We keep getting asked by research labs and small robot builders for ready-made driven wheels, with the motor inside, that they can order from our catalogue and clamp onto a vehicle. I want a family of seven, about 5,000 of each a year, mid-priced. Nominal size, load on a pair, rated/peak torque, top speed and supply: 13 inch, 300 kg, 17/51 N m, 180 rpm, 48 V; 10.5 inch and a heavy 8 inch, both 300 kg, 20/60 N m, 180 rpm, 48 V; light 8 inch, 150 kg, 6/18 N m, 205 rpm, 24 V; light 6.5 inch, 120 kg, 5.5/16 N m, 260 rpm, 24 V; heavy 6.5 inch, 200 kg, 10/30 N m, 360 rpm, 48 V; 4.5 inch, 150 kg, 5/15 N m, 370 rpm, 24 V. Keep tyre diameters within 5% of nominal.

The 13 inch goes on grass and gravel and needs a soft ride; customers must be able to change its tyre without opening the motor. The heavy 8 and 6.5 run on smooth indoor floors. The other four see paving and must never go flat. All get dust and hosing (IP65). They should creep smoothly, run quietly, report their angle, and let someone push a dead robot by hand. Nothing over 11 kg, and the smallest under 3.5 kg.

The driver box stays in the robot. Chassis clamps are 24 mm with flats 20 across for the 300 kg wheels, 19 mm with flats 17 across for the rest. The 4.5 inch is also held on its outer side, by a plate against a 20 mm shoulder with an M14 x 1.5 thread beyond. We're a small motor works: people build these at benches, and we can't pay for separate motor tooling for every size.

## Design

**What the ground does to the wheel**

I number the wheels W1 to W7 in the order of the brief. A pair carries 300 kg, so one large wheel takes 150 x 9.81 = 1,472 N. The brief gives no side load. I assume half the wheel's load, pushing at the ground when the robot turns or crosses a slope. On W1 that is 736 N at a radius of 168.5 mm, or 124 N m of tilt, more than the upright load causes.

**Torque without a gearbox**

A 2 N m motor with a 10:1 planetary gear would give W2 its 20 N m and be smaller. But someone pushing a dead robot would feel the motor's drag ten times over, and the gears add noise and backlash. So the motor drives the wheel directly.

Direct drive needs its air gap at a large radius. I put the stator inside and the magnets outside, turning with the tyre. In the large motor's 136 mm bore this gives a gap radius of 61 mm. A rotor inside the same stator depth of 28 mm would have a gap radius of about 40 mm, and (40/61)² leaves only 43% of the torque for the same length.

**Three motor sections for seven wheels**

One motor cannot serve all sizes. Even the medium one, 115 mm over its steel ring, would leave only 2 mm for hub and rubber inside W7's 119 mm tyre. Seven motors would need seven lamination dies. Three sections do the work:

- Large: 122 mm stator, 50 mm stack, for W1, W2 and W3.
- Medium: 103 mm stator, 26 mm stack for W4 and W5, 40 mm for W6.
- Small: 77 mm stator, 34 mm stack, for W7.

Magnetic shear at the gap sets the lengths. W2's peak is 60 / (2π x 0.06125² x 0.05) = 51 kPa, the highest of the seven. W6 on the small section at a similar 47 kPa would need a 68 mm stack in a hub 56 mm wide, so it takes the medium one.

Magnets and slots are 40/36, 30/27 and 20/18. These pairs cog in 360, 270 and 180 small steps a turn, which helps at creeping speed (the three mouths widened for Hall sensors add 120, 90 and 60 coarser ones), and their symmetry cancels the coils' sideways pull on the rotor.

The 0.5 mm electrical-steel laminations are stamped and bonded. Moulded PA6-GF30 insulators and polyester slot liners keep the wire off the steel. Large, medium and long carriers are die-cast A380 with six spokes. The small one is a compact ring, turned from 6061 bar.

**A still axle that carries everything**

The axle is clamped and the wheel turns round it on two sealed bearings, one in each end of the rotor. On W1 to W5 the front bearing's boss reaches well into the hollow carrier, which keeps the wheel narrow.

The weakest place is where the flats begin. On W1 the tyre's middle is 62.5 mm away, so upright and side loads give 1,472 x 0.0625 + 124 = 216 N m. The section there, 20 mm across flats with a 9 mm bore, has a modulus of about 1,175 mm³: 184 MPa. 42CrMo4 yields at more than three times that, but the notch at the flats, whose root has a 1.5 mm radius, nearly doubles the stress there, so kerb shocks and fatigue have still to be worked out. Axles are turned, milled and ground, then coated with black zinc flake except on their seats.

W1's front 6005 bearing sees 1.07 kN upright and 1.88 kN from tilt, about 2.95 kN against a static rating near 6.5 kN. W4 to W7 use 61904 bearings, loaded by 1.4 kN at most (W4's front one) against a static rating near 3.6 kN. The worst of their 19 mm axles, W6's, sees 88 N m / 608 mm³ = 145 MPa. Outer rings turn under the load, so they are shrunk and bonded into their pockets; inner rings slide on the axle. Each bearing takes side load in one direction, and a picked shim limits end play to 0.1 mm.

Torque leaves the carrier through a key. At 60 N m the large one presses the aluminium with 4,000 N / (17 x 3 mm) = 78 MPa.

**Hubs and covers**

W2, W3, W4 and W6 have 6061 hubs turned from tube, with a zinc-plated mild steel ring pressed in to carry the magnets' flux. W3 shares W2's hub and covers. W7's hub is itself mild steel, so it needs no separate ring, and one cover design closes both its ends. W1 and W5 have shapes that tube cannot give, a rim and a closed cup, so they are die-cast in A380.

Covers are die-cast with 1.5 degrees of draft, then turned at spigot and bearing pocket in one chucking to keep the air gap even. M4 screws hold them. A 1.5 mm O-ring squeezed by 20% seals each joint, and a lip seal closes each axle exit.

**Three kinds of ground**

W1 uses a bought 13 inch pneumatic tyre and tube on a rim split in two. The rear cover is 158.6 mm across, under the 165 mm bead seat, so the tyre passes over the shut motor. Eight M5 bolts hold the loose rim half.

W2 and W4 have rubber tyres with rows of through holes, which soften them without air. W5 has only 13 mm of rubber outside its hub's edge and W7 8.5 mm, too little for such holes, so both are solid. W3 and W6 get smooth-floor polyurethane treads. All six are moulded and bonded onto the hub before the magnets go in, because the heat would harm them.

**Reading the angle**

On W1 to W6 the axle ends inside the wheel. A sensor board sits on that end, facing a 6 mm magnet in the closed face, inside a steel shield cup. W7's axle runs through, so a 16-pole ring magnet turns round it and an off-axis sensor reads that. Three Hall sensors in slot mouths, 120 electrical degrees apart, time the phases. A thermistor lies on a coil.

**One cable, through the axle**

An 8.5 mm cable enters the axle's clamped end, held by a silicone seal and potting. Power and Hall leads leave beside the stator. The encoder lead passes under the front bearing in a groove, or through the carrier on W7. The cable turns on a 26 mm radius and needs about 22 mm free behind the axle.

**Building against the magnets' pull**

The stack is wound on its carrier, then joined to axle, boards and cable. On W2 to W7 the tyre or tread is moulded onto the hub. Steel ring and magnets go into the hub next, then the front cover with its bearing; W5's closed hub takes the bearing itself. Hands cannot hold the stator central against the magnets, so a screw fixture lowers it in. The shim and rear cover follow, on W1 the tyre and loose rim half too, and the plug comes last. For service the rear cover comes off first, on W1 after letting the air out and taking off the loose rim half, and the same fixture draws the stator out.

**Check against the brief**

- Load: axle and bearings hold the steady load by the sums above; the axle's shocks and fatigue are open; castings and tyres are to be tested.
- Rated torque: to be tested. W2 loses an estimated 3 x 9.6² x 0.385 = 106 W in its copper, inside a sealed wheel. Heat is the main risk, and W7, with an estimated 67 W, is the tightest. At about 15 W/m²K its 0.042 m² outside sheds that only some 105 K above the air, and the driver cuts back at 110 °C. What the axle carries off must be worked out, and W7 given a longer stack if that falls short.
- Peak torque: to be tested; the driver must limit it to 3 s.
- Top speed: to be tested. At rated torque I estimate 43.5 V of 48 V on W2 and W3, and 22 V of 24 V on W7. A sagging battery costs speed, so the buyer must be asked for its lowest voltage.
- Diameter: met (337, 266, 200, 206, 170, 165 and 119 mm). W7 is the tight one. With 13 mm of rubber, like W5, it would measure 128 mm, 12% over 4.5 inch, and a true 114 mm would leave only 6 mm on the 102 mm hub. At 119 mm it is 4% over and has (119 - 102) / 2 = 8.5 mm; it will ride harder, and the thinner rubber has to be tested under load.
- Mass: met, 9.5 kg at most (limit 11) and 2.9 kg for W7 (limit 3.5).
- Clamps, shoulder and thread: met (24 mm with flats 20 across, 19 with 17; 20 mm shoulder, M14 x 1.5).
- Tyre change on W1: the motor stays shut, with the wheel off its clamp, but a safe change is missed. The air must be let out before the rim bolts are loosened, since they also hold the rim together. Someone will forget, and 2.5 bar then pushes the loose half off with about 0.25 x π x (120² - 82.5²) = 6,000 N, taking the tyre as widest at a radius of 120 mm. So before release the rim must get a catch that holds the loose half until the air is out. How it carries that force, and cannot be freed under it, has to be worked out and tried.
- No flats on W2, W4, W5 and W7: met. A worn moulded tyre means a new hub.
- Soft ride and grip on smooth floors: to be tested.
- IP65, quietness, smooth creeping and pushing by hand: to be tested.
- Angle output: provided; accuracy to be tested.
- Motor tooling: met inside the motor, with three lamination shapes and three cast carriers. The covers need ten dies, which must be costed before release, and more covers shared if that is too much. Bench assembly: not shown; the fixture has yet to be designed, and the bench time worked out for 35,000 wheels a year.
- Price: not costed.

There is no friction brake. A flat battery or a pressed stop ends the driver's braking, so every robot needs a brake elsewhere that works without current, to stop it on the move and hold it on a slope, and that can be released by hand for pushing. The catalogue must say so on every wheel's page. The model lacks the catch on W1's rim.

design.py (build123d, millimetres) builds the pieces and their assembly, and ends with product, the parts list, where each made piece names the folder of its shop programs. Its other words: bodies: what moves as one, the first standing still; joins: how the copies of a body hold; joints: a tree, each at 0 in the pose drawn; cables: drawn only; order: each copy with the way it comes from, and how far; show: about six seconds of the product at work; stands: false if it is held, hung or bolted down; mounted: what a wall, door or bench holds; part_of: the larger machine; carries: the load of its use; yearly: how many are made in a year; spec: the ratings, loads, sizes and flows of such a product; drives: what moves each axis. Part 1 of 2:

FILE: design.py
"""Seven direct-drive servo hub wheels for mobile robots, 13 down to 4.5 inch, in a row.

Every piece is drawn about its wheel's axis, z, with +z toward the outer face. The axle and the wound stator stand
still; magnets, flux ring, hub, covers and tyre turn round them on two ball bearings.
"""
import math
from copy import deepcopy
from types import SimpleNamespace as Sizes

from build123d import *


# ---------------------------------------------------------------- fits and shop sizes
PRESS = 0.02  # interference, a side
RING_PRESS, KNURL_L = 0.045, 8  # the flux ring's; its knurled end carries the torque when the warm hub grows away from it
SLIP = 0.04  # play of a spigot, a side
SLIDING = 0.007  # a side: the inner rings stand still under the load, and slide on the axle (g6)
GLUE = 0.05  # bond line
LEAD_IN = 0.5
DRAFT = 1.5  # degrees, die castings
CAST_R = 1.5  # inside corners of castings
SPIGOT_L, SPIGOT_T = 3.5, 2.5
RING_STOP, MAGNET_STOP = 0.5, 1  # shoulders for the flux ring and for the magnets
PILOT_STEP, PILOT_L = 0.5, 3.7  # the rear cover's pilot is so much wider than the flux ring's seat, a side
REAR_SCREWS_OUT, FLANGE_T = 5, 6  # the rear screws from the hub's bore, and a tapped flange
CORD, CORD_DEPTH, CORD_WIDTH = 1.5, 1.2, 2  # O-ring and its recess, 20% squeeze
M5 = Sizes(d=5, pitch=0.8, drill=4.2, clear=5.5)
M4 = Sizes(d=4, pitch=0.7, drill=3.3, clear=4.5, bore=8, sink=9.2, thread=11, depth=13.5)
SHORT_M4 = Sizes(**{**vars(M4), "thread": 6.6, "depth": 7.7})
M2 = Sizes(d=2, pitch=0.4, drill=1.6, clear=2.2, thread=4.5, depth=6)

# ---------------------------------------------------------------- the three motor frames
LARGE = Sizes(name="Large", poles=40, slots=36, stator_r=61, slot_r=36.5, bore_r=33, tooth=4.2, magnet_t=3, ring_r=68, tab=0)
MEDIUM = Sizes(name="Medium", poles=30, slots=27, stator_r=51.5, slot_r=30, bore_r=26.5, tooth=4.6, magnet_t=2.5, ring_r=57.5, tab=0)
SMALL = Sizes(name="Small", poles=20, slots=18, stator_r=38.5, slot_r=22, bore_r=18.5, tooth=4.8, magnet_t=2.5, ring_r=42, tab=30)
AIR_GAP, RING_OVER = 0.5, 1
MAGNET_DENSITY, COPPER_DENSITY = 7.5e-3, 8.96e-3  # g a mm3
LAMINATION_T = 0.5
SHOE, SHOE_TIP, SLOT_MOUTH = 2, 1.2, 2
TAB_W, TAB_H, TAB_PLAY = 4, 1.8, 0.1  # the laminations' key in the carrier, at the frame's angle tab
FLANGE_H, FLANGE_L, RIM_T, SPOKES, SPOKE_T = 0.8, 2.5, 3.5, 6, 4  # stator carrier
INSULATOR_T, COLLAR_IN, COLLAR_T = 1.2, 1.2, 1.3
LINER_T = 0.2
LINER = LINER_T + GLUE  # a slot liner and its varnish
COIL_IN, COIL_OUT, COIL_GAP, COIL_BULGE = 0.8, 2.6, 0.3, 0.5
JUMPERS_IN, JUMPERS_W, JUMPERS_H = 0.7, 3.6, 7
HALL = Sizes(t=1, step=3, depth=3.1, sunk=1, notch=4.2, body=(1.5, 4, 3), leg=0.4, pitch=1.27, hole=0.75, margin=5, tab_w=15, tab_l=6, pads_in=1.8)
# span, peg_at, pin_at and at: in slots from the middle sensor
SADDLE = Sizes(under=JUMPERS_H + 0.3, t=1, inset=0.4, foot=1.3, span=(0.7, 2.3), peg=(0.9, 1.8), peg_l=2.5, peg_at=2, pin_at=2.2, window=(1.8, 4.6))
NTC = Sizes(d=2.2, l=3.6, at=-1.5, build=1.9, hole=0.7)  # build: how thick the coil is where the bead lies
HALL_Z = SADDLE.under + SADDLE.t  # the Hall board's underside, from the end of the stack
LEG_TIP = HALL_Z + HALL.t + 0.8

# ---------------------------------------------------------------- axles
# Bearings to ISO 15, sealed, with C4 play; slim lip seals without a spring, parallel keys to DIN 6885, circlips to DIN 471, shims to DIN 988
# tight: the outer ring in its pocket, a side (S6, R6). It turns under the load, so it is shrunk into the warmed cover with
# retaining compound for 175 C; the mean fit alone lasts to 100 C. seat: its end is the front bearing's shoulder (29 and 22 at least)
# The light axle's key is one size under its seat's, to spare the carrier's hub; it bears 70 MPa at most
HEAVY = Sizes(name="Large", bearing="BEARING 6005", d=25, outer=47, tight=0.023, width=12, race=32, seal=35, shim=35, collar=34, seat=30, end=24, flats=20,
              key_w=8, key_h=7, key_depth=4, clip_d=28.6, clip_t=1.5, groove_w=1.6, hub_r=21.5, wall=4, boss_r=27.5)
LIGHT = Sizes(name="Small", bearing="deep groove ball bearing 61904-2RS, 20 x 37 x 9", d=20, outer=37, tight=0.018, width=9, race=25.6, seal=26, shim=28,
              collar=27, seat=24, end=19, flats=17, key_w=6, key_h=6, key_depth=3.5, clip_d=22.9, clip_t=1.2, groove_w=1.3, hub_r=17.5, wall=3.5, boss_r=21.5)
SEAL_T, SEAL_GAP, SEAL_LIP = 4, 0.5, 1.5
RACE_W, RACE_SUNK = 2.4, 0.3  # an outer ring's face, and the bearing's seals below it
SHIM_T = 0.5  # picked from 0.3 to 0.7 at assembly, for 0.1 of end play at most
CLIP_LAND = 2.2  # beyond the circlip's groove
SHOULDER_W, RELIEF = 2, 1  # a pocket's floor bears on the outer ring only
END_CHAMFER, RUN_OUT = 0.8, 1.5  # of the axle's ends; radius at the root of its flats
CABLE_BORE, CABLE_HOLE = 9, 8
ENTRY_D, CABLE_SEAL_L, POTTING_L = 12, 4, 8  # counterbore in the axle's end: the seal stops on its floor, and dams the resin
WINDOW_W, WINDOW_L, GROOVE_W, GROOVE_FLOOR = 5, 16, 3, 7  # the encoder lead's way under carrier and bearing
CABLE_D, LEAD_D, ENCODER_LEAD_D, CABLE_BEND, LEAD_BEND, LEAD_CIRCLE = 8.5, 2.2, 2, 26, 6.8, 2
PLUG_R, PLUG_L, TRAIL = 8, 48, 33
# W7's outer end, ISO 261 M14 x 1.5: the nut (40 N m) clamps the chassis' outer plate to the shoulder, on a plain shank; the flats at the other end take the torque
STUD = Sizes(d=14, pitch=1.5, shoulder=45, front=66, washer_d=28, washer_t=2.5, nut_h=11.3, hex_h=8.5, nut_af=21, relief=2.5)

# ---------------------------------------------------------------- encoders
DISC = Sizes(r=9, t=3, pin_d=7, pin_l=6, play=0.015, screw_r=6.2, notch_w=8.4, notch_x=4.8, notch_r=2)  # disc and board pass through the front bearing
BOARD_T = 1.2
CUP = Sizes(r=14, t=1, l=8.3, floor=11.3)  # floor: beyond the axle's end
MOAT = (16.4, 20.9)  # cored round the shield cup's seat in the large covers
BUSH_T, TARGET_D, TARGET_T, TARGET_PROUD = 3, 6, 2.5, 0.3
# Off-axis, on the through axle; the board stands on two posts of the carrier, over the circlip
READER = Sizes(r0=13, r1=23.7, screw_r=16.4, chip_r=20.4, way_r=15.5, way_d=3, recess_r=17.2, pads_r=16.3, post_y=14.6, post_h=2)
POLE_RING = Sizes(r0=21, r1=24.5, t=5, pilot=3, bond=0.1, poles=16)  # just inside it the field in the board's plane turns evenly, once a pair of poles, at 55 mT


def core(name, frame, shaft, stack, seat, bearing, tail, key, turns, wire, through=False):
    """A motor, z = 0 at the middle of its stack. seat, bearing: where the carrier's and the front bearing's seats begin.

    key: its form and length. turns: on each tooth. wire: strands in hand, and their diameter; with the enamel they take 78% of the coil's room at most.
    """
    leads = -stack / 2 - 5
    rear = -bearing if through else leads - 6
    boss = rear - shaft.width - SEAL_GAP - SEAL_T - SEAL_LIP
    clip = stack / 2 + 3 if through else bearing - CLIP_LAND - shaft.groove_w
    return Sizes(name=name, frame=frame, shaft=shaft, stack=stack, seat=seat, bearing=bearing, key=key, turns=turns, wire=wire, leads=leads, rear=rear,
                 shoulder=rear + SHIM_T, boss=boss, end=boss - tail, clip=clip, nose=bearing + shaft.width + 0.5, through=through)


LARGE_CORE = core("Large", LARGE, HEAVY, stack=50, seat=-14, bearing=18, tail=30, key=("A", 25), turns=14, wire=(4, 0.63))
MEDIUM_CORE = core("Medium", MEDIUM, LIGHT, stack=26, seat=-12, bearing=5, tail=26, key=("AB", 12), turns=15, wire=(4, 0.6))
LONG_CORE = core("Long", MEDIUM, LIGHT, stack=40, seat=-12, bearing=19, tail=28, key=("A", 25), turns=15, wire=(4, 0.6))
SMALL_CORE = core("Small", SMALL, LIGHT, stack=34, seat=-13, bearing=29, tail=24, key=("A", 25), turns=16, wire=(3, 0.63), through=True)

# ---------------------------------------------------------------- the wheels
# face, rear: the hub's two faces from the tyre's middle; seat: its radius under the tyre; shift: the motor from the tyre's middle
W1 = Sizes(name="W1", core=LARGE_CORE, shift=-6, r=168.5, face=35.5, rear=36, seat=82.5, screws=8,
           x=0, y=0, swing=-13, clock=29, rated=17, peak=51, rpm=180, load=300, kg=9.5)
W2 = Sizes(name="W2", core=LARGE_CORE, shift=3, r=133, face=33, rear=33, seat=87, screws=8,
           x=173, y=-52, swing=1, clock=38, rated=20, peak=60, rpm=180, load=300, kg=9.5)
W3 = Sizes(name="W3", core=LARGE_CORE, shift=W2.shift, r=100, face=W2.face, rear=W2.rear, seat=W2.seat, screws=W2.screws,
           x=332, y=-97, swing=3, clock=6, rated=20, peak=60, rpm=180, load=300, kg=8.5)
W4 = Sizes(name="W4", core=MEDIUM_CORE, shift=8, r=103, face=27, rear=27, seat=69, screws=6,
           x=471, y=-121, swing=7, clock=21, rated=6, peak=18, rpm=205, load=150, kg=3.75)
W5 = Sizes(name="W5", core=MEDIUM_CORE, shift=-5.5, r=85, face=20, rear=23.5, seat=60.4, screws=6,
           x=612, y=-194, swing=-4, clock=84, rated=5.5, peak=16, rpm=260, load=120, kg=2.95)
W6 = Sizes(name="W6", core=LONG_CORE, shift=0, r=82.5, face=28, rear=28, seat=75, screws=6,
           x=755, y=-277, swing=6, clock=46, rated=10, peak=30, rpm=360, load=200, kg=4.85)
W7 = Sizes(name="W7", core=SMALL_CORE, shift=0, r=59.5, face=24, rear=24, seat=51, screws=6,
           x=892, y=-344, swing=-7, clock=2, rated=5, peak=15, rpm=370, load=150, kg=2.9)
WHEELS = [W1, W2, W3, W4, W5, W6, W7]

GROOVE_DRAFT = 19  # degrees, so that a tyre mould's segments draw off
SEAM_W, SEAM_DEPTH = 0.6, 0.3  # the mould line round the crowns of W2 and W4 is sunk

# W1: rim, valve and tyre
RIM = Sizes(r=94, bead=28, lip=35, lip_r=88, wall=3, motor_r=70.2, web=(2, -1.5), waist_r=70.8, flange_r=52)
RIM_JOINT = Sizes(flange_t=8, bolt_r=74, ring_r=69.5, ring_t=4.5, gap=0.3, boss_r=4.4, boss_h=4)
VALVE = Sizes(r=75, z=8, tip=44.5, d=5.2, thread_d=7.7, thread_l=8, foot=8, foot_r=78, slot=8.4, floor=71, angle=76, notch_r=8.5)  # thread: ISO 4570 8V1
CASING = Sizes(width=89, ply=5.5, tube=1.5, bead=7, grip=0.3, stud_h=4.5, studs=28, row=11.5, ribs=56, rib_top=158.5, rib_foot=139,
               stud=[(12, 0.6), (7, 5.4), (4.4, 5.6), (3.6, 7.8)], edge_stud=(9, 6), lines=[(138, 40.6), (130, 43.3), (117, 44.3), (102, 37.4)])
# W2: round crown; rows of holes as (radius, diameter); each groove as its place across the tread, its width and three points of its arc
ROUND = Sizes(width=72, holes=40, rows=[(112.5, 12), (98, 8.5)], grooves=20, depth=1.6,
              arcs=[(16, 4.6, [(-22, -9), (2, -3.3), (19, 9)]), (20.5, 4, [(-16, -4.6), (-5.5, -1.8), (3, 5.2)])])
# W3, W6: polyurethane treads
SMOOTH = Sizes(width=72, edge=5)
GRAINED = Sizes(width=60, edge=3, lines=144, line_w=1.8, depth=0.15, waves=9, sway=0.5)
# W4: block tread; the wavy grooves have a flat floor and run out toward the shoulders, 4.8 over the holes
BLOCKS = Sizes(crown=2, holes=24, rows=[(90, 11), (79.5, 9)], grooves=32, groove_w=4.2, depth=2.7, wave=[(0.9, -28), (-0.9, -12), (0.9, 12), (-0.9, 28)],
               sipe=(14, 2.6), sipes=[(-17.5, -8, 8, 17.5), (-12.5, 12.5)])
# W5: hooked grooves and the spoked face
HOOKS = Sizes(width=47, crown=3, shoulder=16, count=36, depth=1.6, line=2.5, line_w=0.8, row=10.5,
              hook=[(-7.8, -5.8), (-4.6, -5.8), (-3.5, -0.7), (4.7, -0.1), (7.6, 6.2), (4.8, 6.2), (2.9, 2.1), (-5.7, 1.5)])
DISH = Sizes(r=72, lip=23, lip_r=66, low=(58, 17), high=(22, 19), cap_r=17.5, cap=24.5, cap_h=1.3, wall=2.8, spokes=3, spoke_w=12, star_r=21, blend=10, flank=40,
             channel=[(69, W5.face), (W5.seat, 14, 3), (W5.seat, FLANGE_T + 0.7 - W5.rear, 0.8), (67, FLANGE_T - W5.rear), (67, -W5.rear)])
# W7: grid tread
GRID = Sizes(width=54, edge=2.5, count=20, groove_w=2.4, depth=1.5, line=12.5, dash=13, gap=3.5)  # dash: degrees


# Covers, z = 0 on the face of the hub. outside: from the edge inward; ceiling: from the bearing boss outward
def rear_cover(w, r):
    """The cover on the axle's side: a dome that clears the Hall board, and a ribbed boss."""
    c, s, edge = w.core, w.core.shaft, 4
    mouth, top = -c.rear - w.shift - w.rear, -c.boss - w.shift - w.rear
    roof, spigot, boss_r = max(mouth + 2, 0.5), c.frame.ring_r + PILOT_STEP, s.boss_r
    deck = roof + s.wall
    dome = [(spigot, edge, 1), (spigot - 2, deck, 2)] if deck > edge else []
    boss = [(boss_r + 0.5, deck, CAST_R), (boss_r, top - 3, 2)] if top > deck else []  # W4's cover is flat, its boss lies inside
    return Sizes(wheel=w, r=r, spigot=spigot, mouth=mouth, top=top, closed=False, screws=w.screws, screw_r=spigot + REAR_SCREWS_OUT, head=edge, sunk=None, relief=None,
                 outside=[(r - LEAD_IN, edge), *dome, *boss, (s.seal / 2 + 2, top)],
                 ceiling=[(boss_r + (roof - mouth) * 0.05, roof, 0.8), (spigot - SPIGOT_T - 1.5, roof, CAST_R)],
                 ribs=(w.screws, 3, [(boss_r - 2, deck - 1), (boss_r - 2, top - 3.5), (spigot - 8, deck - 1)]) if top > deck else None)


def front_cover(w, r, outside, ceiling, screw_r, head, sunk, relief=None, spigot=None, screws=None):
    """The closed cover, with gussets round its bearing boss."""
    c, s = w.core, w.core.shaft
    mouth, top, boss_r = c.bearing + w.shift - w.face, outside[-1][1], s.boss_r
    roof = top - s.wall
    foot = max(mouth + 4, c.stack / 2 + w.shift - w.face + 8)
    return Sizes(wheel=w, r=r, spigot=spigot or c.frame.ring_r - RING_STOP, mouth=mouth, top=top, closed=True, screws=screws or w.screws,
                 screw_r=screw_r, head=head, sunk=sunk, relief=relief, outside=outside,
                 ceiling=[(boss_r + (roof - mouth) * math.tan(math.radians(DRAFT)), roof, CAST_R), *[(x, roof - drop, 2) for x, drop in ceiling]],
                 ribs=(6, 3, [(boss_r - 1, roof + 1), (boss_r - 1, foot), (c.frame.stator_r - 13, roof + 1)]))


W1.front = front_cover(W1, 72.5, [(72, 2), (54, 10, 6)], [(48.8, 0)], screw_r=58, head=4.5, sunk="bore", relief=(55.5, 63, 3, 10), spigot=RIM.flange_r, screws=4)
W2.front = W3.front = front_cover(W2, 89, [(88.5, 3), (72, 10.5, 6), (67.5, 15, 4)], [(64.2, 0)], screw_r=77.5, head=2.5, sunk="bore", relief=(71, 78, 5.2, 10))
W4.front = front_cover(W4, 71, [(70.5, 3.8), (56.5, 3.8, 2), (50.5, 15, 2)], [(48.3, 0), (54, 10)], screw_r=62.5, head=3.8, sunk="cone")
W6.front = front_cover(W6, 77, [(76.5, 2.5), (69, 7.3, 30), (50, 16, 6)], [(49, 0), (53.8, 2.5)], screw_r=69.5, head=2.5, sunk="bore", relief=(60.3, 64.3, 5.5, 3))
W2.back = W3.back = rear_cover(W2, W2.front.r)
W1.back = rear_cover(W1, W1.seat - RIM.wall - 0.2)  # tyre and rim ring pass over it, so a puncture is mended with the motor shut
W1.back.screws, W1.back.screw_r, W1.back.sunk = 4, RIM_JOINT.bolt_r, "cone"
W4.back, W5.back, W6.back = rear_cover(W4, W4.front.r), rear_cover(W5, DISH.r), rear_cover(W6, W6.front.r)
W7.front = W7.back = Sizes(
    wheel=W7, r=53.3, spigot=SMALL.ring_r, mouth=4, top=20, closed=False, screws=W7.screws, screw_r=47, head=3, sunk=None, relief=None,
    outside=[(52.8, 3), (42.6, 3, 0.8), (37.5, 12, 0.8), (21.3, 12, 0.8), (21, 15.5, 0.8), (19.5, 15.8), (14.5, 20)],
    ceiling=[(22.1, 9, CAST_R), (35.7, 9, 2), (38.8, 3, 2)],
    ribs=(6, 4.6, [(20, 11), (20, 13.2), (38, 13.2), (43.9, 2.5), (42, 2), (36.5, 11)]))


# ================================================================ helpers
FLIP = Rot(180, 0, 0)


def outline(points, plane=Plane.XZ):
    """A closed outline; a third number rounds that corner."""
    with BuildSketch(plane) as sketch:
        Polygon(*[p[:2] for p in points], align=None)
        for u, v, radius in (p for p in points if len(p) == 3):
            fillet(sketch.vertices().sort_by_distance((u, v, 0))[0], radius)
    return sketch.sketch


def both_sides(points):
    """Half an outline and its mirror image across the first axis."""
    return [*points, *[(p[0], -p[1], *p[2:]) for p in reversed(points) if p[1]]]


def band(r0, r1, z0, z1, inner=0, outer=0):
    """The section of a ring, with chamfers on its bore and its outside."""
    bore = [(r0 + inner, z1), (r0, z1 - inner), (r0, z0 + inner), (r0 + inner, z0)]
    return list(dict.fromkeys([*bore, (r1 - outer, z0), (r1, z0 + outer), (r1, z1 - outer), (r1 - outer, z1)]))


def ring(*section):
    with BuildPart() as part:
        revolve(outline(band(*section)), Axis.Z)
    return part.part


def round_about(shape, count, start=0):
    return [deepcopy(Rot(0, 0, start + 360 * k / count) * shape) for k in range(count)]


def sector(r0, r1, start, end):
    """A piece of a ring, between two angles."""
    with BuildSketch() as plan:
        with BuildLine():
            inner, outer = CenterArc((0, 0), r0, start, end - start), CenterArc((0, 0), r1, start, end - start)
            Line(inner @ 0, outer @ 0)
            Line(inner @ 1, outer @ 1)
        make_face()
    return plan.sketch


def tapped(thread):
    """A blind tapped hole, from z = 0 down."""
    r, core_r = thread.d / 2, thread.drill / 2
    with BuildPart() as hole:
        revolve(outline([(0, 1), (r, 1), (r, -thread.thread), (core_r, -thread.thread), (core_r, -thread.depth), (0, -thread.depth - 0.6 * core_r)]), Axis.Z)
    return hole.part


def pockets(r0, r1, count, rib, depth, floor=True):
    """Cored pockets between radial ribs, from z = 0 up, narrowing by the draft."""
    with BuildPart() as pocket:
        with BuildSketch() as plan:
            Circle(r1)
            Circle(r0, mode=Mode.SUBTRACT)
            with PolarLocations(0, count):
                Rectangle(r1 + 1, rib, align=(Align.MIN, Align.CENTER), mode=Mode.SUBTRACT)
            add(plan.faces().sort_by(Axis.Y)[-1], mode=Mode.REPLACE)
            fillet(plan.vertices(), min(2.5, (r1 - r0) / 2 - 0.4))
        extrude(amount=depth, taper=DRAFT)
        if floor:
            fillet(pocket.edges().group_by(Axis.Z)[-1], 1)
    return Compound(round_about(pocket.part.solid(), count))


def rib(thickness, side):
    """A radial rib along +x with the given side view, thinner toward its crest."""
    low, high = min(z for _, z in side), max(z for _, z in side)
    root, way = side[0][1], math.copysign(1, side[1][1] - side[0][1])
    half = lambda z: thickness / 2 - way * (z - root) * math.tan(math.radians(2 * DRAFT)) + 0.2
    with BuildPart() as part:
        extrude(outline(side), thickness, both=True)
        extrude(outline([(-half(low), low), (half(low), low), (half(high), high), (-half(high), high)], Plane.YZ), 100, both=True, mode=Mode.INTERSECT)
    return part.part


# ================================================================ stator
def slot_outline(f, mouth=SLOT_MOUTH):
    """One slot, about +x: parallel teeth at its sides, their shoes over it."""
    half = math.pi / f.slots
    flank = lambda x: (x, x * math.tan(half) - f.tooth / 2 / math.cos(half))
    return both_sides([flank(f.slot_r), flank(f.stator_r - SHOE), (f.stator_r - SHOE_TIP, mouth / 2), (f.stator_r + 1, mouth / 2)])


def slots(f):
    """Each slot's angle and outline. Three mouths are wider: the Hall sensors stand in them, facing the magnets."""
    return [(180 + 360 * k / f.slots, slot_outline(f, HALL.notch if k in (0, HALL.step, f.slots - HALL.step) else SLOT_MOUTH)) for k in range(f.slots)]


def lamination(f):
    with BuildPart() as part:
        with BuildSketch():
            Circle(f.stator_r)
            Circle(f.bore_r + GLUE, mode=Mode.SUBTRACT)
            with PolarLocations(f.bore_r, 1, f.tab):
                Rectangle(2 * TAB_H, TAB_W)
            add([Rot(0, 0, angle) * outline(points, Plane.XY) for angle, points in slots(f)], mode=Mode.SUBTRACT)
        extrude(amount=LAMINATION_T)
    return part.part


def insulator(f):
    """Covers the end of the stack under the coils, a tooth on +x; its collar keeps the wire off the carrier."""
    r0, r1, tip = f.bore_r + COLLAR_IN, f.bore_r + COLLAR_IN + COLLAR_T, f.stator_r - SHOE
    with BuildPart() as part:
        revolve(outline([(r0, 0), (tip, 0), (tip, INSULATOR_T), (r1, INSULATOR_T), (r1 - 0.1, FLANGE_L), (r0 + 0.1, FLANGE_L)]), Axis.Z)
        with BuildSketch():
            add(round_about(outline(slot_outline(f), Plane.XY), f.slots, 180 / f.slots))
        extrude(amount=INSULATOR_T, mode=Mode.SUBTRACT)
    return part.part


def slot_liner(c):
    """Lines a slot about +x and both insulators; after winding, its two lips are folded over the coils and shut the mouth."""
    f = c.frame
    root, shoe = slot_outline(f)[:2]
    with BuildPart() as part:
        with BuildSketch():
            add(outline(both_sides([root, shoe, (shoe[0] + LINER_T, 0)]), Plane.XY))
            offset(amount=-LINER_T, kind=Kind.INTERSECTION, mode=Mode.SUBTRACT)
            with Locations((shoe[0], 0)):
                Rectangle(2, LINER_T, mode=Mode.SUBTRACT)
        extrude(amount=c.stack / 2 + INSULATOR_T, both=True)
    return part.part


def coil_build(f, x):
    """How thick the wire lies on a tooth, x from the axis."""
    return x * math.tan(math.pi / f.slots) - (COIL_GAP + f.tooth) / 2 - LINER


def copper_grams(c):
    f, (strands, d) = c.frame, c.wire
    turn = 2 * (c.stack + 2 * INSULATOR_T + f.tooth + 2 * LINER) + math.pi * (coil_build(f, (f.slot_r + f.stator_r) / 2) + 2 * COIL_BULGE)
    return round(f.slots * c.turns * turn * strands * math.pi * d ** 2 / 4 * COPPER_DENSITY, -1)


def winding(c):
    """One coil on each tooth, and the bundle of jumpers and star point at the cable's end."""
    f, length = c.frame, c.stack + 2 * INSULATOR_T
    core_w, inner = f.tooth + 2 * LINER, f.slot_r - JUMPERS_IN
    with BuildPart() as coil:
        for x in (f.slot_r + COIL_IN, f.stator_r - COIL_OUT):
            build = coil_build(f, x)
            with BuildSketch(Plane.YZ.offset(x)):
                RectangleRounded(core_w + 2 * build, length + 2 * (build + COIL_BULGE), build + COIL_BULGE)
        loft(ruled=True)
        Box(3 * f.stator_r, core_w, length, mode=Mode.SUBTRACT)
    with BuildPart() as part:
        revolve(outline(band(inner, inner + JUMPERS_W, -c.stack / 2 - JUMPERS_H, -length / 2 - 0.2, 0.5, 0.5)), Axis.Z)
        add(round_about(coil.part, f.slots, 180 + 180 / f.slots))
    return part.part


def carrier_lines(c):
    """Section of the stator carrier: the turned rim and bore, and the cast hollows at its two ends."""
    f, s = c.frame, c.shaft
    bore, inside, rear, front = s.seat / 2, f.bore_r - RIM_T, -c.stack / 2 - FLANGE_L, c.stack / 2
    lean = lambda depth: inside - depth * math.tan(math.radians(DRAFT))
    rim = [(f.bore_r + FLANGE_H, rear), (f.bore_r + FLANGE_H, -front), (f.bore_r, -front), (f.bore_r, front - LEAD_IN), (f.bore_r - LEAD_IN, front)]
    top = c.clip + READER.post_h * c.through
    hole = [(bore + LEAD_IN, top), (bore, top - LEAD_IN), (bore, c.seat + LEAD_IN), (bore + LEAD_IN, c.seat)]
    if c.through:
        rim[-2:] = [(f.bore_r, top - LEAD_IN), (f.bore_r - LEAD_IN, top)]
        return Sizes(rim=rim, front=[], bore=hole, rear=[(READER.recess_r, c.seat), (READER.recess_r, rear)])
    return Sizes(rim=rim, bore=hole,
                 front=[(inside, front), (lean(front - c.clip), c.clip - 1.5, 0.8), (s.hub_r - 0.7, c.clip - 1.5), (s.hub_r - 1, c.clip)],
                 rear=[(s.hub_r - 1, c.seat), (s.hub_r - 0.7, c.seat + 1.5), (lean(c.seat - rear), c.seat + 1.5, 0.8), (inside, rear)])


def carrier_casting(c, section):
    with BuildPart() as part:
        revolve(outline(section), Axis.Z)
        if not c.through:
            windows = Pos(0, 0, c.seat) * pockets(c.shaft.hub_r, c.frame.bore_r - RIM_T - 1, SPOKES, SPOKE_T, (c.clip - c.seat) / 2, floor=False)
            add([windows, windows.mirror(Plane.XY.offset((c.seat + c.clip) / 2))], mode=Mode.SUBTRACT)
    return part.part


def keyway_to(s):
    return s.seat / 2 + s.key_h - s.key_depth + 0.3


def carrier(c):
    f, s, lines = c.frame, c.shaft, carrier_lines(c)
    with BuildPart() as part:
        add(carrier_casting(c, lines.rim + lines.front + lines.bore + lines.rear))
        Box(keyway_to(s), s.key_w, 2 * c.stack, align=(Align.MAX, Align.CENTER, Align.CENTER), mode=Mode.SUBTRACT)
        with PolarLocations(f.bore_r, 1, f.tab):  # groove for the laminations' tab
            Box(2 * (TAB_H + 0.2), TAB_W + 2 * TAB_PLAY, 2 * c.stack, mode=Mode.SUBTRACT)
        if c.through:
            add([Pos(0, side * READER.screw_r, c.clip + READER.post_h) * tapped(M2) for side in (-1, 1)], mode=Mode.SUBTRACT)
            with Locations((READER.way_r, 0, 0)):
                Cylinder(READER.way_d / 2, 2 * c.stack, mode=Mode.SUBTRACT)
            with Locations((0, 0, c.clip + READER.post_h)):  # the circlip lies between the board's posts
                Box(3 * f.bore_r, 2 * READER.post_y, 2 * READER.post_h, mode=Mode.SUBTRACT)
    return part.part


def axle_profile(c):
    """From the cable's end to the other."""
    s = c.shaft
    journal, collar, seat, land, end, stud = s.d / 2 - SLIDING, s.collar / 2, s.seat / 2 + PRESS, s.seat / 2 - 0.1, s.end / 2, STUD.d / 2
    if c.through:
        nose = [(journal, STUD.shoulder - END_CHAMFER), (journal - 0.3, STUD.shoulder), (stud, STUD.shoulder), (stud, STUD.front - 1), (stud - 1, STUD.front)]
    else:
        nose = [(journal, c.nose - END_CHAMFER), (journal - END_CHAMFER, c.nose)]
    return [(end - END_CHAMFER, c.end), (end, c.end + END_CHAMFER), (end, c.boss - 2.3), (journal, c.boss - 1),
            (journal, c.shoulder), (collar - 0.3, c.shoulder), (collar, c.shoulder + 0.3), (collar, c.seat - 0.3), (collar - 0.3, c.seat), (seat, c.seat),
            (seat, c.clip - 1), (land, c.clip - 0.5), (land, c.bearing - 0.3), (land - 0.3, c.bearing), (journal, c.bearing), *nose]


def axle_cuts(c):
    """Places along the axle of its flats, key, bores and wire ways."""
    s, (form, length) = c.shaft, c.key
    run_out = s.key_w / 2 if form == "AB" else 0  # beyond a key's square end, the keyway runs out under the circlip
    return Sizes(flats_to=c.boss - 2.5, entry_to=c.end + POTTING_L + CABLE_SEAL_L, bore_to=c.leads + 5, relief=STUD.shoulder + STUD.washer_t,
                 key=(c.seat + c.clip + run_out) / 2, keyway=length + run_out, window=c.leads - 4 + WINDOW_L / 2)


def axle(c):
    s, at, profile = c.shaft, axle_cuts(c), axle_profile(c)
    tip, bore, entry, low = profile[-1][1], CABLE_BORE / 2, ENTRY_D / 2, (Align.CENTER, Align.CENTER, Align.MIN)
    centre = [(1.6, tip), (1, tip - 1), (1, tip - 2.5), (0, tip - 3.1)] if c.through else \
        [(DISC.pin_d / 2 + 0.3, tip), (DISC.pin_d / 2, tip - 0.3), (DISC.pin_d / 2, tip - DISC.pin_l - 1), (DISC.pin_d / 2 - 0.1, tip - DISC.pin_l - 1),
         (DISC.pin_d / 2 - 0.1, tip - DISC.pin_l - 2), (0, tip - DISC.pin_l - 4)]
    cable_way = [(0, at.bore_to + 0.6 * bore), (bore, at.bore_to), (bore, at.entry_to), (entry, at.entry_to), (entry, c.end + END_CHAMFER), (entry + END_CHAMFER, c.end)]
    with BuildPart() as part:
        revolve(outline([*profile, *centre, *cable_way]), Axis.Z)
        add(ring(s.clip_d / 2, s.collar, c.clip, c.clip + s.groove_w), mode=Mode.SUBTRACT)
        for side in (-1, 1):  # flats for the chassis' clamp block
            flat, out = side * s.flats / 2, side * s.collar
            extrude(outline([(flat, c.end - 1), (flat, at.flats_to, RUN_OUT), (out, at.flats_to), (out, c.end - 1)], Plane.YZ), s.collar, both=True, mode=Mode.SUBTRACT)
        with BuildSketch(Plane.YZ.offset(s.key_depth - s.seat / 2)):
            with Locations((0, at.key)):
                SlotOverall(at.keyway, s.key_w, rotation=90)
        extrude(amount=-s.collar, mode=Mode.SUBTRACT)
        with BuildSketch(Plane.YZ):  # phase and Hall leads leave the bore here
            with Locations((0, c.leads)):
                Circle(CABLE_HOLE / 2)
        extrude(amount=-s.collar, mode=Mode.SUBTRACT)
        with BuildSketch(Plane.YZ):  # the encoder lead leaves here
            with Locations((0, at.window)):
                SlotOverall(WINDOW_L, WINDOW_W, rotation=90)
        extrude(amount=s.collar, mode=Mode.SUBTRACT)
        if c.through:  # thread relief, beyond the washer
            add(ring(STUD.d / 2 - 1, s.collar, at.relief, at.relief + STUD.relief), mode=Mode.SUBTRACT)
        else:
            with Locations((GROOVE_FLOOR + s.collar / 2, 0, at.window)):
                Box(s.collar, GROOVE_W, tip - at.window, align=low, mode=Mode.SUBTRACT)
            add([Pos(0, side * DISC.screw_r, tip) * tapped(M2) for side in (-1, 1)], mode=Mode.SUBTRACT)
    return part.part


# ================================================================ boards and encoder
def hall_angles(f):
    """Three slots apart, which sets the three signals 120 electrical degrees apart."""
    return [k * HALL.step * 360 / f.slots for k in (-1, 0, 1)]


def hall_half(f):
    """Half the angle that board and saddle cover."""
    return hall_angles(f)[-1] + math.degrees(HALL.margin / (f.stator_r - 1))


def sensor_places(f):
    return [Rot(0, 0, angle) * Pos(f.stator_r - HALL.depth, 0) for angle in hall_angles(f)]


def thermistor_place(f):
    """On the end of a coil, between two Hall sensors."""
    return Rot(0, 0, NTC.at * 360 / f.slots) * Pos((NTC.build - coil_build(f, 0)) / math.tan(math.pi / f.slots), 0)


def saddle_pins(f):
    return [Rot(0, 0, side * SADDLE.pin_at * 360 / f.slots) * Pos((f.slot_r + f.stator_r) / 2, 0) for side in (-1, 1)]


def hall_board(f):
    with BuildPart() as part:
        with BuildSketch() as plan:
            add(sector(f.slot_r - 1, f.stator_r - 1, -hall_half(f), hall_half(f)))
            with Locations((f.slot_r - HALL.tab_l, 0)):
                Rectangle(HALL.tab_l + 2, HALL.tab_w, align=(Align.MIN, Align.CENTER))
            fillet(plan.vertices(), 1)
            with Locations(*sensor_places(f)), GridLocations(0, HALL.pitch, 1, 3):
                Circle(HALL.hole / 2, mode=Mode.SUBTRACT)
            with Locations(thermistor_place(f)), GridLocations(0, 2 * HALL.pitch, 1, 2):
                Circle(NTC.hole / 2, mode=Mode.SUBTRACT)
            with Locations(*saddle_pins(f)):
                Circle(M2.clear / 2, mode=Mode.SUBTRACT)
        extrude(amount=HALL.t)
    return part.part


def hall_saddle(f):
    """Carries the Hall board clear of the winding, z = 0 at the end of the stack.

    It stands on the teeth's shoes and on the insulator's collar; two pegs in slot mouths clock it, and two pins locate the board.
    """
    s, pitch = SADDLE, 360 / f.slots
    r0, r1 = f.bore_r + COLLAR_IN, f.stator_r - s.inset
    spans = [sorted(side * n * pitch for n in s.span) for side in (-1, 1)]
    with BuildPart() as part:
        with BuildSketch(Plane.XY.offset(s.under)) as plate:
            add(sector(r0, r1, -hall_half(f), hall_half(f)))
            fillet(plate.vertices(), 1)
            with Locations(*sensor_places(f), thermistor_place(f)):
                RectangleRounded(*s.window, 0.5, mode=Mode.SUBTRACT)
        extrude(amount=s.t)
        for inner, floor in ((r0, FLANGE_L), (r1 - s.foot, 0)):
            with BuildSketch(Plane.XY.offset(s.under)):
                add([sector(inner, inner + s.foot, *span) for span in spans])
            extrude(amount=floor - s.under, taper=1)
        with BuildSketch():
            with Locations(*[Rot(0, 0, side * s.peg_at * pitch) * Pos(r1 - s.foot / 2, 0) for side in (-1, 1)]):
                Rectangle(*s.peg)
        extrude(amount=-s.peg_l, taper=1)
        with BuildSketch(Plane.XY.offset(HALL_Z)):
            with Locations(*saddle_pins(f)):
                Circle(M2.d / 2)
        extrude(amount=HALL.t + LEAD_IN)
        chamfer(part.edges().group_by(Axis.Z)[-1], 0.3)
    return part.part


def make_encoder_board():
    with BuildPart() as part:
        with BuildSketch():
            Circle(DISC.r)
            with PolarLocations(DISC.screw_r, 2, 90):
                Circle(M2.clear / 2, mode=Mode.SUBTRACT)
        extrude(amount=BOARD_T)
    return part.part


def make_reader_board():
    with BuildPart() as part:
        with BuildSketch():
            Circle(READER.r1)
            Circle(READER.r0, mode=Mode.SUBTRACT)
            with PolarLocations(READER.screw_r, 2, 90):
                Circle(M2.clear / 2, mode=Mode.SUBTRACT)
        extrude(amount=BOARD_T)
    return part.part


def disc_profile():
    pin = DISC.pin_d / 2 - DISC.play
    return [(pin - 0.4, -DISC.pin_l), (pin, 1 - DISC.pin_l), (pin, 0), (DISC.r - 0.3, 0), (DISC.r, 0.3), (DISC.r, DISC.t)]


def make_encoder_disc():
    """Its pin centres it; the board's two screws pass through it into the axle, and clock its notch to the lead's groove."""
    with BuildPart() as part:
        revolve(outline([(0, -DISC.pin_l), *disc_profile(), (0, DISC.t)]), Axis.Z)
        with BuildSketch():
            with Locations((DISC.notch_x + DISC.r / 2, 0)):
                RectangleRounded(DISC.r, DISC.notch_w, DISC.notch_r)
            with PolarLocations(DISC.screw_r, 2, 90):
                Circle(M2.clear / 2)
        extrude(amount=DISC.t, mode=Mode.SUBTRACT)
    return part.part


def cup_lines():
    r, inner = CUP.r + PRESS, CUP.r - CUP.t
    return Sizes(outside=[(r, -CUP.l), (r, -LEAD_IN), (r - LEAD_IN, 0)], inside=[(inner, -CUP.t), (inner, 0.3 - CUP.l), (inner + 0.3, -CUP.l)])


def make_shield_cup():
    with BuildPart() as part:
        revolve(outline([*cup_lines().outside, (0, 0), (0, -CUP.t), *cup_lines().inside]), Axis.Z)
    return part.part


def bush_lines():
    r, hole, floor = CUP.r - CUP.t + PRESS, TARGET_D / 2 + GLUE, TARGET_T - TARGET_PROUD - BUSH_T
    return Sizes(outside=[(r, -BUSH_T), (r, -LEAD_IN), (r - LEAD_IN, 0)], inside=[(hole, floor), (hole, -BUSH_T)])


def make_magnet_bush():
    lines = bush_lines()
    with BuildPart() as part:
        revolve(outline([*lines.outside, (0, 0), (0, lines.inside[0][1]), *lines.inside]), Axis.Z)
    return part.part


# ================================================================ rotor
def flux_lines(c):
    """Section of the flux ring from its rear end; the magnets stop against the shoulder at its front."""
    f, half = c.frame, c.stack / 2 + RING_OVER
    r0, r1 = f.stator_r + AIR_GAP + f.magnet_t, f.ring_r + RING_PRESS
    lip = r0 - MAGNET_STOP
    return Sizes(mouth=[(r0 + 0.3, -half), (r0, 0.3 - half)], stop=[(r0, c.stack / 2), (lip, c.stack / 2)], lip=[(lip, half - 0.3), (lip + 0.3, half)],
                 outside=[(r1 - 0.3, half), (r1, half - 0.3), (r1, 0.3 - half), (r1 - 0.3, -half)])


def flux_ring(c):
    lines = flux_lines(c)
    with BuildPart() as part:
        revolve(outline(lines.mouth + lines.stop + lines.lip + lines.outside), Axis.Z)
    return part.part


def magnet(c):
    """The arcs close the ring and so space one another: only a bond line lies between them, kept by the glue's glass beads."""
    f = c.frame
    r0 = f.stator_r + AIR_GAP
    with BuildPart() as part:
        revolve(outline(band(r0, r0 + f.magnet_t - GLUE, -c.stack / 2, c.stack / 2, 0, 0.3)), Axis.Z, 360 / f.poles - math.degrees(GLUE / r0))
    return part.part


def mouth(r, z, way):
    """From a hub's face into its bore: the O-ring's recess and a lead-in."""
    floor = z + way * CORD_DEPTH
    return [(r + CORD_WIDTH, z), (r + CORD_WIDTH, floor), (r + 0.2, floor), (r, floor + way * 0.3)]


def hub_bore(w):
    """From the rear face to the shoulder that the flux ring is pressed against. W7's hub is of steel, and is its own flux ring."""
    r, stop = w.core.frame.ring_r, w.shift + w.core.stack / 2 + RING_OVER
    pilot = mouth(w.back.spigot, -w.rear, 1)
    if w is W7:
        shoulder = flux_lines(w.core).stop
        return pilot + [(r, -stop), (shoulder[0][0], -stop), *shoulder]
    return pilot + [(w.back.spigot, PILOT_L - w.rear), (r, PILOT_L + 2 * PILOT_STEP - w.rear), (r, stop), (r - RING_STOP, stop)]


def hub_lines(w):
    r, front = w.seat, mouth(w.front.spigot, w.face, -1)
    if w is W7:
        lip, z = hub_bore(w)[-1]
        front += [(w.front.spigot, z + RING_OVER), (lip, z + RING_OVER)]
    return Sizes(bore=hub_bore(w) + front[::-1],
                 outside=[(r - 1, w.face), (r, w.face - 1), (r, 1 - w.rear), (r - 1, -w.rear)])


def hub(w):
    lines = hub_lines(w)
    with BuildPart() as part:
        revolve(outline(lines.bore + lines.outside), Axis.Z)
        for face, c in ((Pos(0, 0, w.face), w.front), (Pos(0, 0, -w.rear) * FLIP, w.back)):
            add(round_about(face * Pos(c.screw_r, 0) * tapped(M4), c.screws), mode=Mode.SUBTRACT)
    return part.part


def rim_lines():
    """W1's hub is also the front half of its rim; a web joins the two."""
    w, inner, lean, ceiling, flange = W1, W1.seat - RIM.wall, 0.7, W1.face - FLANGE_T, RIM_JOINT.flange_t - W1.rear
    (front, back), (land, stop) = RIM.web, hub_bore(w)[-1]
    return Sizes(bore=hub_bore(w) + [(land, stop + 2.5), (land - 0.6, stop + 2.5)],
                 ceiling=[(land - 0.7, ceiling, 0.8), (RIM.flange_r, ceiling)], mouth=mouth(RIM.flange_r, w.face, -1)[::-1],
                 dish=[(RIM.motor_r, w.face), (RIM.motor_r + lean, front, 1.5), (inner - lean, front, 2), (inner, RIM.bead + RIM.wall, 4),
                       (RIM.lip_r - 1.2, RIM.bead + RIM.wall, 1.2), (RIM.lip_r, RIM.lip, 2), (RIM.r - 1, RIM.lip)],
                 edge=[(RIM.r, RIM.lip - 1), (RIM.r, RIM.bead + 2)], seat=[(RIM.r - 2, RIM.bead + 0.2), (w.seat, RIM.bead, 0.8)],
                 rebate=[(w.seat, 0), (inner, 0), (inner, back)], waist=[(RIM.waist_r, back - 0.9, 1), (RIM.waist_r, flange + 0.9, 0.6)],
                 flange=[(inner, flange), (inner, LEAD_IN - w.rear), (inner - LEAD_IN, -w.rear)])


def rim_casting(section):
    """Bosses under the front flange keep its screw holes blind, since they lie outside the O-ring."""
    r, h = RIM_JOINT.boss_r, RIM_JOINT.boss_h
    with BuildPart() as boss:
        revolve(outline([(0, 1), (r + 1.3, 1), (r + 1.3, 0), (r + 0.3, 0, 0.8), (r, -h, 1), (0, -h)]), Axis.Z)
    with BuildPart() as part:
        revolve(outline(section), Axis.Z)
        add(round_about(Pos(W1.front.screw_r, 0, W1.face - FLANGE_T) * boss.part, W1.front.screws))
    return part.part


def rim_bolts(z):
    return round_about(Pos(RIM_JOINT.bolt_r, 0, z), W1.screws, 180 / W1.screws)


def make_w1_hub():
    lines, through = rim_lines(), 2 * RIM_JOINT.flange_t + 4
    with BuildPart() as part:
        add(rim_casting(lines.bore + lines.ceiling + lines.mouth + lines.dish + lines.edge + lines.seat + lines.rebate + lines.waist + lines.flange))
        add(round_about(Pos(W1.front.screw_r, 0, W1.face) * tapped(SHORT_M4), W1.front.screws), mode=Mode.SUBTRACT)
        with Locations((0, 0, -W1.rear)), PolarLocations(W1.back.screw_r, W1.back.screws):
            Cylinder(M4.d / 2, through, mode=Mode.SUBTRACT)
        with Locations(*rim_bolts(-W1.rear)):
            Cylinder(M5.d / 2, through, mode=Mode.SUBTRACT)
        with BuildSketch(Rot(0, 0, VALVE.angle) * Plane.YZ.offset(VALVE.floor).location):  # the valve slides in from the rear, with its tube
            SlotCenterPoint((0, -W1.rear), (0, VALVE.z), VALVE.slot)
        extrude(amount=RIM.r - VALVE.floor, mode=Mode.SUBTRACT)
    return part.part


def rim_ring_lines():
    """The loose rear half of the rim, z = 0 against the bead; its flange is bolted to the hub through the rear cover's edge."""
    r, lip, foot, j = W1.seat - RIM.wall + SLIP, RIM.lip - RIM.bead, RIM_JOINT.gap - RIM.bead, RIM_JOINT
    under = W1.rear - RIM.bead + W1.back.head
    top = under + j.ring_t
    return Sizes(bore=[(r + LEAD_IN, foot), (r, foot + LEAD_IN), (r, under), (j.ring_r, under)], edge=[(RIM.r, lip - 1), (RIM.r, 2), (RIM.r - 2, 0)], top=top,
                 hollow=[(j.ring_r + 0.25, top), (r + 3.1, top, 2), (r + 3.8, RIM.wall, 1.2), (RIM.lip_r + 1.5, RIM.wall, 1.2), (RIM.lip_r + 2, lip, 1.2), (RIM.r - 1, lip)],
                 seat=[(W1.seat, 0), (W1.seat, foot + 0.3), (W1.seat - 0.3, foot)])


def make_w1_rim_ring():
    lines = rim_ring_lines()
    with BuildPart() as part:
        revolve(outline(lines.bore + lines.hollow + lines.edge + lines.seat), Axis.Z)
        with Locations(*rim_bolts(lines.top)):
            Hole(M5.clear / 2, RIM_JOINT.ring_t + 1)
    return part.part


def bores(shaft, start, closed, top):
    """The steps of a bearing boss, as (radius, floor), from its mouth at start."""
    if closed:
        floor = start + shaft.width
        return [(shaft.outer / 2 - shaft.tight, floor), (shaft.outer / 2 - SHOULDER_W, floor + RELIEF), (CUP.r, floor + 0.5 + CUP.floor)]
    return [(shaft.outer / 2 - shaft.tight, top - SEAL_LIP - SEAL_T - SEAL_GAP), (shaft.seal / 2, top - SEAL_LIP), (shaft.seal / 2 - 2, top)]


def stepped(steps, start):
    """The turned line of such steps, each with a lead-in."""
    line = []
    for r, floor in steps:
        line += [(r + 0.3, start), (r, start + 0.3), (r, floor)]
        start = floor
    return line


def crown_of(steps, top):
    """The cored room behind the shield cup, which keeps the wall even."""
    floor = steps[-1][1]
    roof = max(top - 3, floor + 0.9)
    return [(CUP.r - 1.5, floor), (CUP.r - 1.8, roof, 0.6), (0, roof), (0, top)]


def cup_hub_lines():
    """W5's hub and outer face are one cup."""
    w, s, t = W5, LIGHT, DISH.wall
    start, boss_r = w.core.bearing + w.shift, s.boss_r
    steps = bores(s, start, True, DISH.cap)
    bore = hub_bore(w)
    ledge = MEDIUM.ring_r - 2 * RING_STOP
    return Sizes(bore=[*bore[:-1], (ledge, bore[-1][1])], start=start, steps=steps, pocket=stepped(steps, start), crown=crown_of(steps, DISH.cap),
                 hollow=[(ledge - 0.2, DISH.low[1] - t, 2), (boss_r + 0.6, DISH.high[1] - t, CAST_R), (boss_r, start)],
                 face=[(DISH.cap_r - 1, DISH.cap, 1), (DISH.cap_r, DISH.cap - DISH.cap_h), DISH.high, (*DISH.low, 5),
                       (DISH.lip_r, DISH.lip, 1), (DISH.r - LEAD_IN, DISH.lip)],
                 edge=[(DISH.r, DISH.lip - LEAD_IN), (DISH.r, w.face)])


def cup_hub_casting(section):
    """Three spokes with sloping flanks blend into the boss, and run out into the dish."""
    (r0, z0), (r1, z1), top = DISH.high, DISH.low, DISH.cap - DISH.cap_h - 0.2
    with BuildPart() as star:
        with BuildSketch(Plane.XY.offset(top)) as plan:
            Circle(DISH.star_r)
            with PolarLocations(0, DISH.spokes):
                Rectangle(DISH.lip_r, DISH.spoke_w, align=(Align.MIN, Align.CENTER))
            fillet(plan.vertices().sort_by_distance((0, 0, 0))[:2 * DISH.spokes], DISH.blend)
        extrude(amount=z1 - 1 - top)
        draft(star.faces().filter_by(Plane.XY, reverse=True), Plane.XY.offset(top), DISH.flank)
        revolve(outline([(DISH.cap_r - 1, top - 0.1), (DISH.star_r + 3, top - 0.1), (r1 + 1, z1 - 0.6), (r0 - 2, z0 - 0.6)], Plane.YZ), Axis.Z, mode=Mode.INTERSECT)
    with BuildPart() as part:
        revolve(outline(section, Plane.YZ), Axis.Z)
        add(star.part)
    return part.part


def make_w5_hub():
    lines = cup_hub_lines()
    with BuildPart() as part:
        add(cup_hub_casting(lines.bore + lines.hollow + lines.pocket + lines.crown + lines.face + lines.edge + DISH.channel))
        with Locations((0, 0, -W5.rear)), PolarLocations(W5.back.screw_r, W5.back.screws):
            Cylinder(M4.d / 2, 2 * M4.thread, mode=Mode.SUBTRACT)
    return part.part


def cover_lines(c):
    """Section of a cover: joint and pocket are turned in one chucking, the rest is cast."""
    s, spigot, edge = c.wheel.core.shaft, c.spigot - SLIP, c.outside[0][1]
    steps, pilot_r, stop = bores(s, c.mouth, c.closed, c.top), POLE_RING.r0 - POLE_RING.bond, c.mouth + POLE_RING.pilot
    root, roof = c.ceiling[0][:2]
    flank = s.boss_r + (root - s.boss_r) * POLE_RING.pilot / (roof - c.mouth)
    pilot = [(flank, stop), (pilot_r, stop), (pilot_r, c.mouth + 0.3), (pilot_r - 0.3, c.mouth)]  # for the encoder's ring
    return Sizes(pilot=pilot if c.wheel.core.through else [], steps=steps, pocket=stepped(steps, c.mouth), crown=crown_of(steps, c.top) if c.closed else [], outside=c.outside[::-1],
                 edge=[(c.r, edge - LEAD_IN), (c.r, 0)], joint=[(spigot, 0), (spigot, LEAD_IN - SPIGOT_L), (spigot - LEAD_IN, -SPIGOT_L)],
                 hollow=[(c.spigot - SPIGOT_T, -SPIGOT_L), *c.ceiling[::-1], (s.boss_r, c.mouth)])


def cover_casting(c, section):
    with BuildPart() as part:
        revolve(outline(section), Axis.Z)
        if c.ribs:
            count, thickness, side = c.ribs
            add(round_about(rib(thickness, side), count, 180 / count))
        if c.closed and c.wheel.core.shaft is HEAVY:
            floor, roof = c.mouth + HEAVY.width, c.top - HEAVY.wall
            revolve(outline([(MOAT[0], floor), (MOAT[0] + 0.5, roof, 1), (MOAT[1] - 0.5, roof, 1), (MOAT[1], floor)]), Axis.Z, mode=Mode.SUBTRACT)
        if c.relief:
            r0, r1, depth, web = c.relief
            add(Pos(0, 0, -1) * pockets(r0, r1, c.screws, web, depth + 1), mode=Mode.SUBTRACT)
    return part.part

def valve_notch(c):
    """Angle, centre and radius: W1's front cover makes room for a pump's chuck, and the rear one lets the valve pass."""
    if c is W1.front:
        return VALVE.angle, VALVE.r, VALVE.notch_r
    return -VALVE.angle, VALVE.floor + VALVE.slot / 2, VALVE.slot / 2


def cover(c):
    lines = cover_lines(c)
    hollow = lines.hollow[:-1] + lines.pilot if lines.pilot else lines.hollow
    with BuildPart() as part:
        add(cover_casting(c, lines.pocket + lines.crown + lines.outside + lines.edge + lines.joint + hollow))
        with Locations((0, 0, c.head)), PolarLocations(c.screw_r, c.screws):
            if c.sunk == "cone":
                CounterSinkHole(M4.clear / 2, M4.sink / 2, c.head, 90)
            else:
                Hole(M4.clear / 2, c.head)
            if c.sunk == "bore":
                Cylinder(M4.bore / 2, c.top, align=(Align.CENTER, Align.CENTER, Align.MIN), mode=Mode.SUBTRACT)
        if c is W1.back:
            with Locations(*rim_bolts(c.head)):
                Hole(M5.clear / 2, c.head)
        if c.wheel is W1:
            angle, centre, radius = valve_notch(c)
            with BuildSketch(Rot(0, 0, angle)):
                SlotCenterPoint((RIM.r, 0), (centre, 0), 2 * radius)
            extrude(amount=c.top, both=True, mode=Mode.SUBTRACT)
    return part.part


# ================================================================ tyres
def touching(r, crown_r, z):
    """The plane that lies on a crowned tread at +x, z from its middle."""
    up = Vector(math.sqrt(crown_r ** 2 - z ** 2), 0, z).normalized()
    return Plane(Vector(r - crown_r, 0, 0) + up * (crown_r + 0.1), (0, 1, 0), up)


def tread_cutter(marks, floor, reach, draft=0):
    """Grooves drawn on a plane over the tread, sunk until they meet the solid floor."""
    with BuildPart() as cutter:
        extrude(marks, -reach, taper=draft)
        add(floor, mode=Mode.SUBTRACT)
    return cutter.part


def groove_section(r, width, depth, plane=Plane.XY):
    """A cross groove with drafted flanks."""
    half = lambda rise: width / 2 + rise * math.tan(math.radians(GROOVE_DRAFT))
    return outline(both_sides([(r - depth, half(-depth)), (r + 1, half(1))]), plane)


def body_of(section):
    with BuildPart() as part:
        revolve(section, Axis.Z)
    return Rot(0, 0, 180) * part.part


def near(shape, count, start):
    """The copies of a tread feature that reach into the first pitch."""
    return [Rot(0, 0, start + 360 * k / count) * shape for k in (-1, 0, 1)]


def full_turn(pitch, count):
    """The whole tyre: one pitch of it, patterned round the axis and knitted together."""
    cuts = [Plane.XZ, Plane.XZ.rotated((0, 0, 360 / count))]
    skin = [face for face in pitch.faces() if not any(face.geom_type == GeomType.PLANE and face.is_coplanar(cut) for cut in cuts)]
    with BuildPart() as part:
        add(Solid(Shell([face for copy in round_about(Compound(skin), count) for face in copy.faces()])), clean=False)
    return part.part


def honeycomb(pattern, count):
    """The holes of one pitch, in two staggered rows."""
    with BuildSketch() as holes:
        for row, (r, d) in enumerate(pattern.rows):
            with PolarLocations(r, pattern.holes // count + 2, (row / 2 - 1) * 360 / pattern.holes + 1, 360 / count + 720 / pattern.holes):
                Circle(d / 2)
    return holes.sketch


def seam(w):
    return ring(w.r - SEAM_DEPTH, w.r + 1, -SEAM_W / 2, SEAM_W / 2)


def casing_inside():
    crown, half = W1.r - CASING.stud_h - CASING.ply, CASING.width / 2 - CASING.ply
    return both_sides([(W1.seat, RIM.bead - CASING.bead), (RIM.r + 2, RIM.bead - CASING.bead + 1, 8), (110, half, 19), (crown, half, half - 0.5)])


def make_w1_tyre():
    t = CASING
    crown, half = W1.r - t.stud_h, t.width / 2
    with BuildSketch(Plane.XZ) as section:
        add(outline(both_sides([(W1.seat - t.grip, RIM.bead - 1.5), (W1.seat + 1, RIM.bead), (RIM.r + 0.3, RIM.bead), (RIM.r + 0.8, RIM.bead + 3),
                                (108, half, 25), (crown, half, half - 0.5)]), Plane.XY))
        with Locations(*both_sides(t.lines)):
            Circle(0.7)
        add(outline(casing_inside(), Plane.XY), mode=Mode.SUBTRACT)
        with Locations((W1.seat, 0)):  # open between the beads
            Rectangle(2, 2 * (RIM.bead - t.bead), mode=Mode.SUBTRACT)
    quarter = t.stud
    plan = both_sides([*quarter, *[(-u, v) for u, v in reversed(quarter)]])
    edge_plan = both_sides([(t.edge_stud[0] / 2, t.edge_stud[1] / 2), (-t.edge_stud[0] / 2, t.edge_stud[1] / 2)])
    studs = []
    for row in range(-3, 4):
        tilt = (row * t.row - math.copysign(3, row) * (abs(row) == 3)) / (half + t.stud_h)
        up = Vector(math.cos(tilt), 0, math.sin(tilt))
        top = Plane(Vector(crown - half, 0, 0) + up * (half + t.stud_h - 0.35), (0, 1, 0), up)
        with BuildPart() as stud:
            extrude(outline(edge_plan if abs(row) == 3 else plan, top), t.stud_h + 2, dir=-up)
        studs += near(stud.part, t.studs, row % 2 * 180 / t.studs)[1:3 - row % 2]
    with BuildPart() as flute:
        loft([outline([(-6.5, 19.5), (6.5, 19.5), (3.8, 33), (-3.8, 33)], Plane.YZ.offset(t.rib_top - 1)),
              outline([(-5, 37), (5, 37), (3.4, 40.8), (-3.4, 40.8)], Plane.YZ.offset(t.rib_foot + 0.5))], ruled=True)
    with BuildPart() as pitch:
        revolve(section.sketch, Axis.Z, 360 / t.studs)
        add(studs + [rib_ for side in (flute.part, flute.part.mirror(Plane.XY)) for rib_ in near(side, t.ribs, 180 / t.studs)])
        revolve(outline(band(1, W1.r + 5, -t.width, t.width)), Axis.Z, 360 / t.studs, mode=Mode.INTERSECT)
    return full_turn(pitch.part, t.studs)


def make_w1_tube():
    with BuildSketch(Plane.XZ) as section:
        add(outline(casing_inside(), Plane.XY))
        offset(amount=-CASING.tube, mode=Mode.SUBTRACT)
    with BuildPart() as part:
        revolve(section.sketch, Axis.Z)
        with Locations(Rot(0, 0, VALVE.angle) * Pos(VALVE.foot_r, 0, VALVE.z) * Rot(0, 90, 0)):  # the valve's foot
            Cylinder(VALVE.foot / 2, W1.seat - VALVE.foot_r + 1, align=(Align.CENTER, Align.CENTER, Align.MIN))
            Cylinder(1.5, 20, mode=Mode.SUBTRACT)
    return part.part


def make_w1_valve():
    r, head, length = VALVE.d / 2, VALVE.thread_d / 2, VALVE.tip - VALVE.z
    with BuildPart() as part:
        revolve(outline([(0, -r - 0.4), (r, -r - 0.4), (r, length - VALVE.thread_l - 1), (head, length - VALVE.thread_l), (head, length), (head - 1, length),
                         (head - 1, length - 4), (0.9, length - 4), (0.9, length - 0.5), (0, length - 0.5)]), Axis.Z)
        with Locations(Rot(0, 90, 0)):
            Cylinder(r - 0.2, VALVE.foot_r - VALVE.r, align=(Align.CENTER, Align.CENTER, Align.MIN))
    return part.part


def make_w2_tyre():
    t, half, lip = ROUND, ROUND.width / 2, W2.front.r + 0.3
    crown_r, centre = half - 0.5, W2.r - half + 0.5

    def section(less):
        with BuildSketch(Plane.XZ) as sketch:
            with Locations((centre, 0)):
                SlotCenterToCenter(1, 2 * (crown_r - less), rotation=90)
            add(outline(both_sides([(0, half), (lip, half), (lip, W2.face), *hub_lines(W2).outside[:2]]), Plane.XY), mode=Mode.SUBTRACT)
        return sketch.sketch

    grooves = []
    for row, width, arc in t.arcs:
        with BuildSketch(Pos(0, 0, 0.5) * touching(W2.r, crown_r, row - 0.5)) as marks:
            with BuildLine() as line:
                ThreePointArc(*arc)
            SlotArc(line.edge(), width)
        grooves.append(tread_cutter(marks.sketch, body_of(section(t.depth)), 1.15 * width, GROOVE_DRAFT))
    with BuildPart() as pitch:
        revolve(section(0), Axis.Z, 360 / t.grooves)
        for groove in grooves:
            add(near(groove, t.grooves, 13)[:2] + near(groove.mirror(Plane.XY), t.grooves, 13 - 180 / t.grooves)[1:], mode=Mode.SUBTRACT)
        extrude(honeycomb(t, t.grooves), half + 1, both=True, mode=Mode.SUBTRACT)
        add(seam(W2), mode=Mode.SUBTRACT)
    return full_turn(pitch.part, t.grooves)


def tread_section(w, width, edge):
    """A flat tread, let in at both sides for the covers. It is moulded on, and fills the hub's chamfers."""
    return both_sides([*hub_lines(w).outside[1::-1], (w.front.r + 0.3, w.face), (w.front.r + 0.6, width / 2, 0.8), (w.r, width / 2, edge)])


def make_w3_tread():
    with BuildPart() as part:
        revolve(outline(tread_section(W3, SMOOTH.width, SMOOTH.edge)), Axis.Z)
    return part.part


def make_w4_tyre():
    t, half, over = BLOCKS, W4.face, 0.5
    with BuildSketch(Plane.XZ) as section:
        with BuildLine():
            crown = ThreePointArc((W4.r - t.crown, -half), (W4.r, 0), (W4.r - t.crown, half))
            Polyline(crown @ 1, *hub_lines(W4).outside, crown @ 0)
        make_face()
    top, grooves = Plane.YZ.offset(W4.r + over), []
    flanks = [(u + side * t.groove_w / 2, z) for side in (1, -1) for u, z in t.wave[::side]]
    for k, sipes in enumerate(t.sipes):
        with BuildPart() as groove:
            extrude(outline(flanks, top), -t.depth - over, taper=GROOVE_DRAFT)
            with BuildSketch(top):
                with Locations(*[(0, z) for z in sipes]):
                    SlotOverall(*t.sipe)
            extrude(amount=-t.depth)
        grooves += [Rot(0, 0, (n + 0.5) * 360 / t.grooves) * groove.part for n in (k, k + 2)]
    with BuildPart() as pitch:
        revolve(section.sketch, Axis.Z, 4 * 360 / t.grooves)
        extrude(honeycomb(t, t.grooves // 4), half, both=True, mode=Mode.SUBTRACT)
        add(grooves, mode=Mode.SUBTRACT)
        add(seam(W4), mode=Mode.SUBTRACT)
    return full_turn(pitch.part, t.grooves // 4)
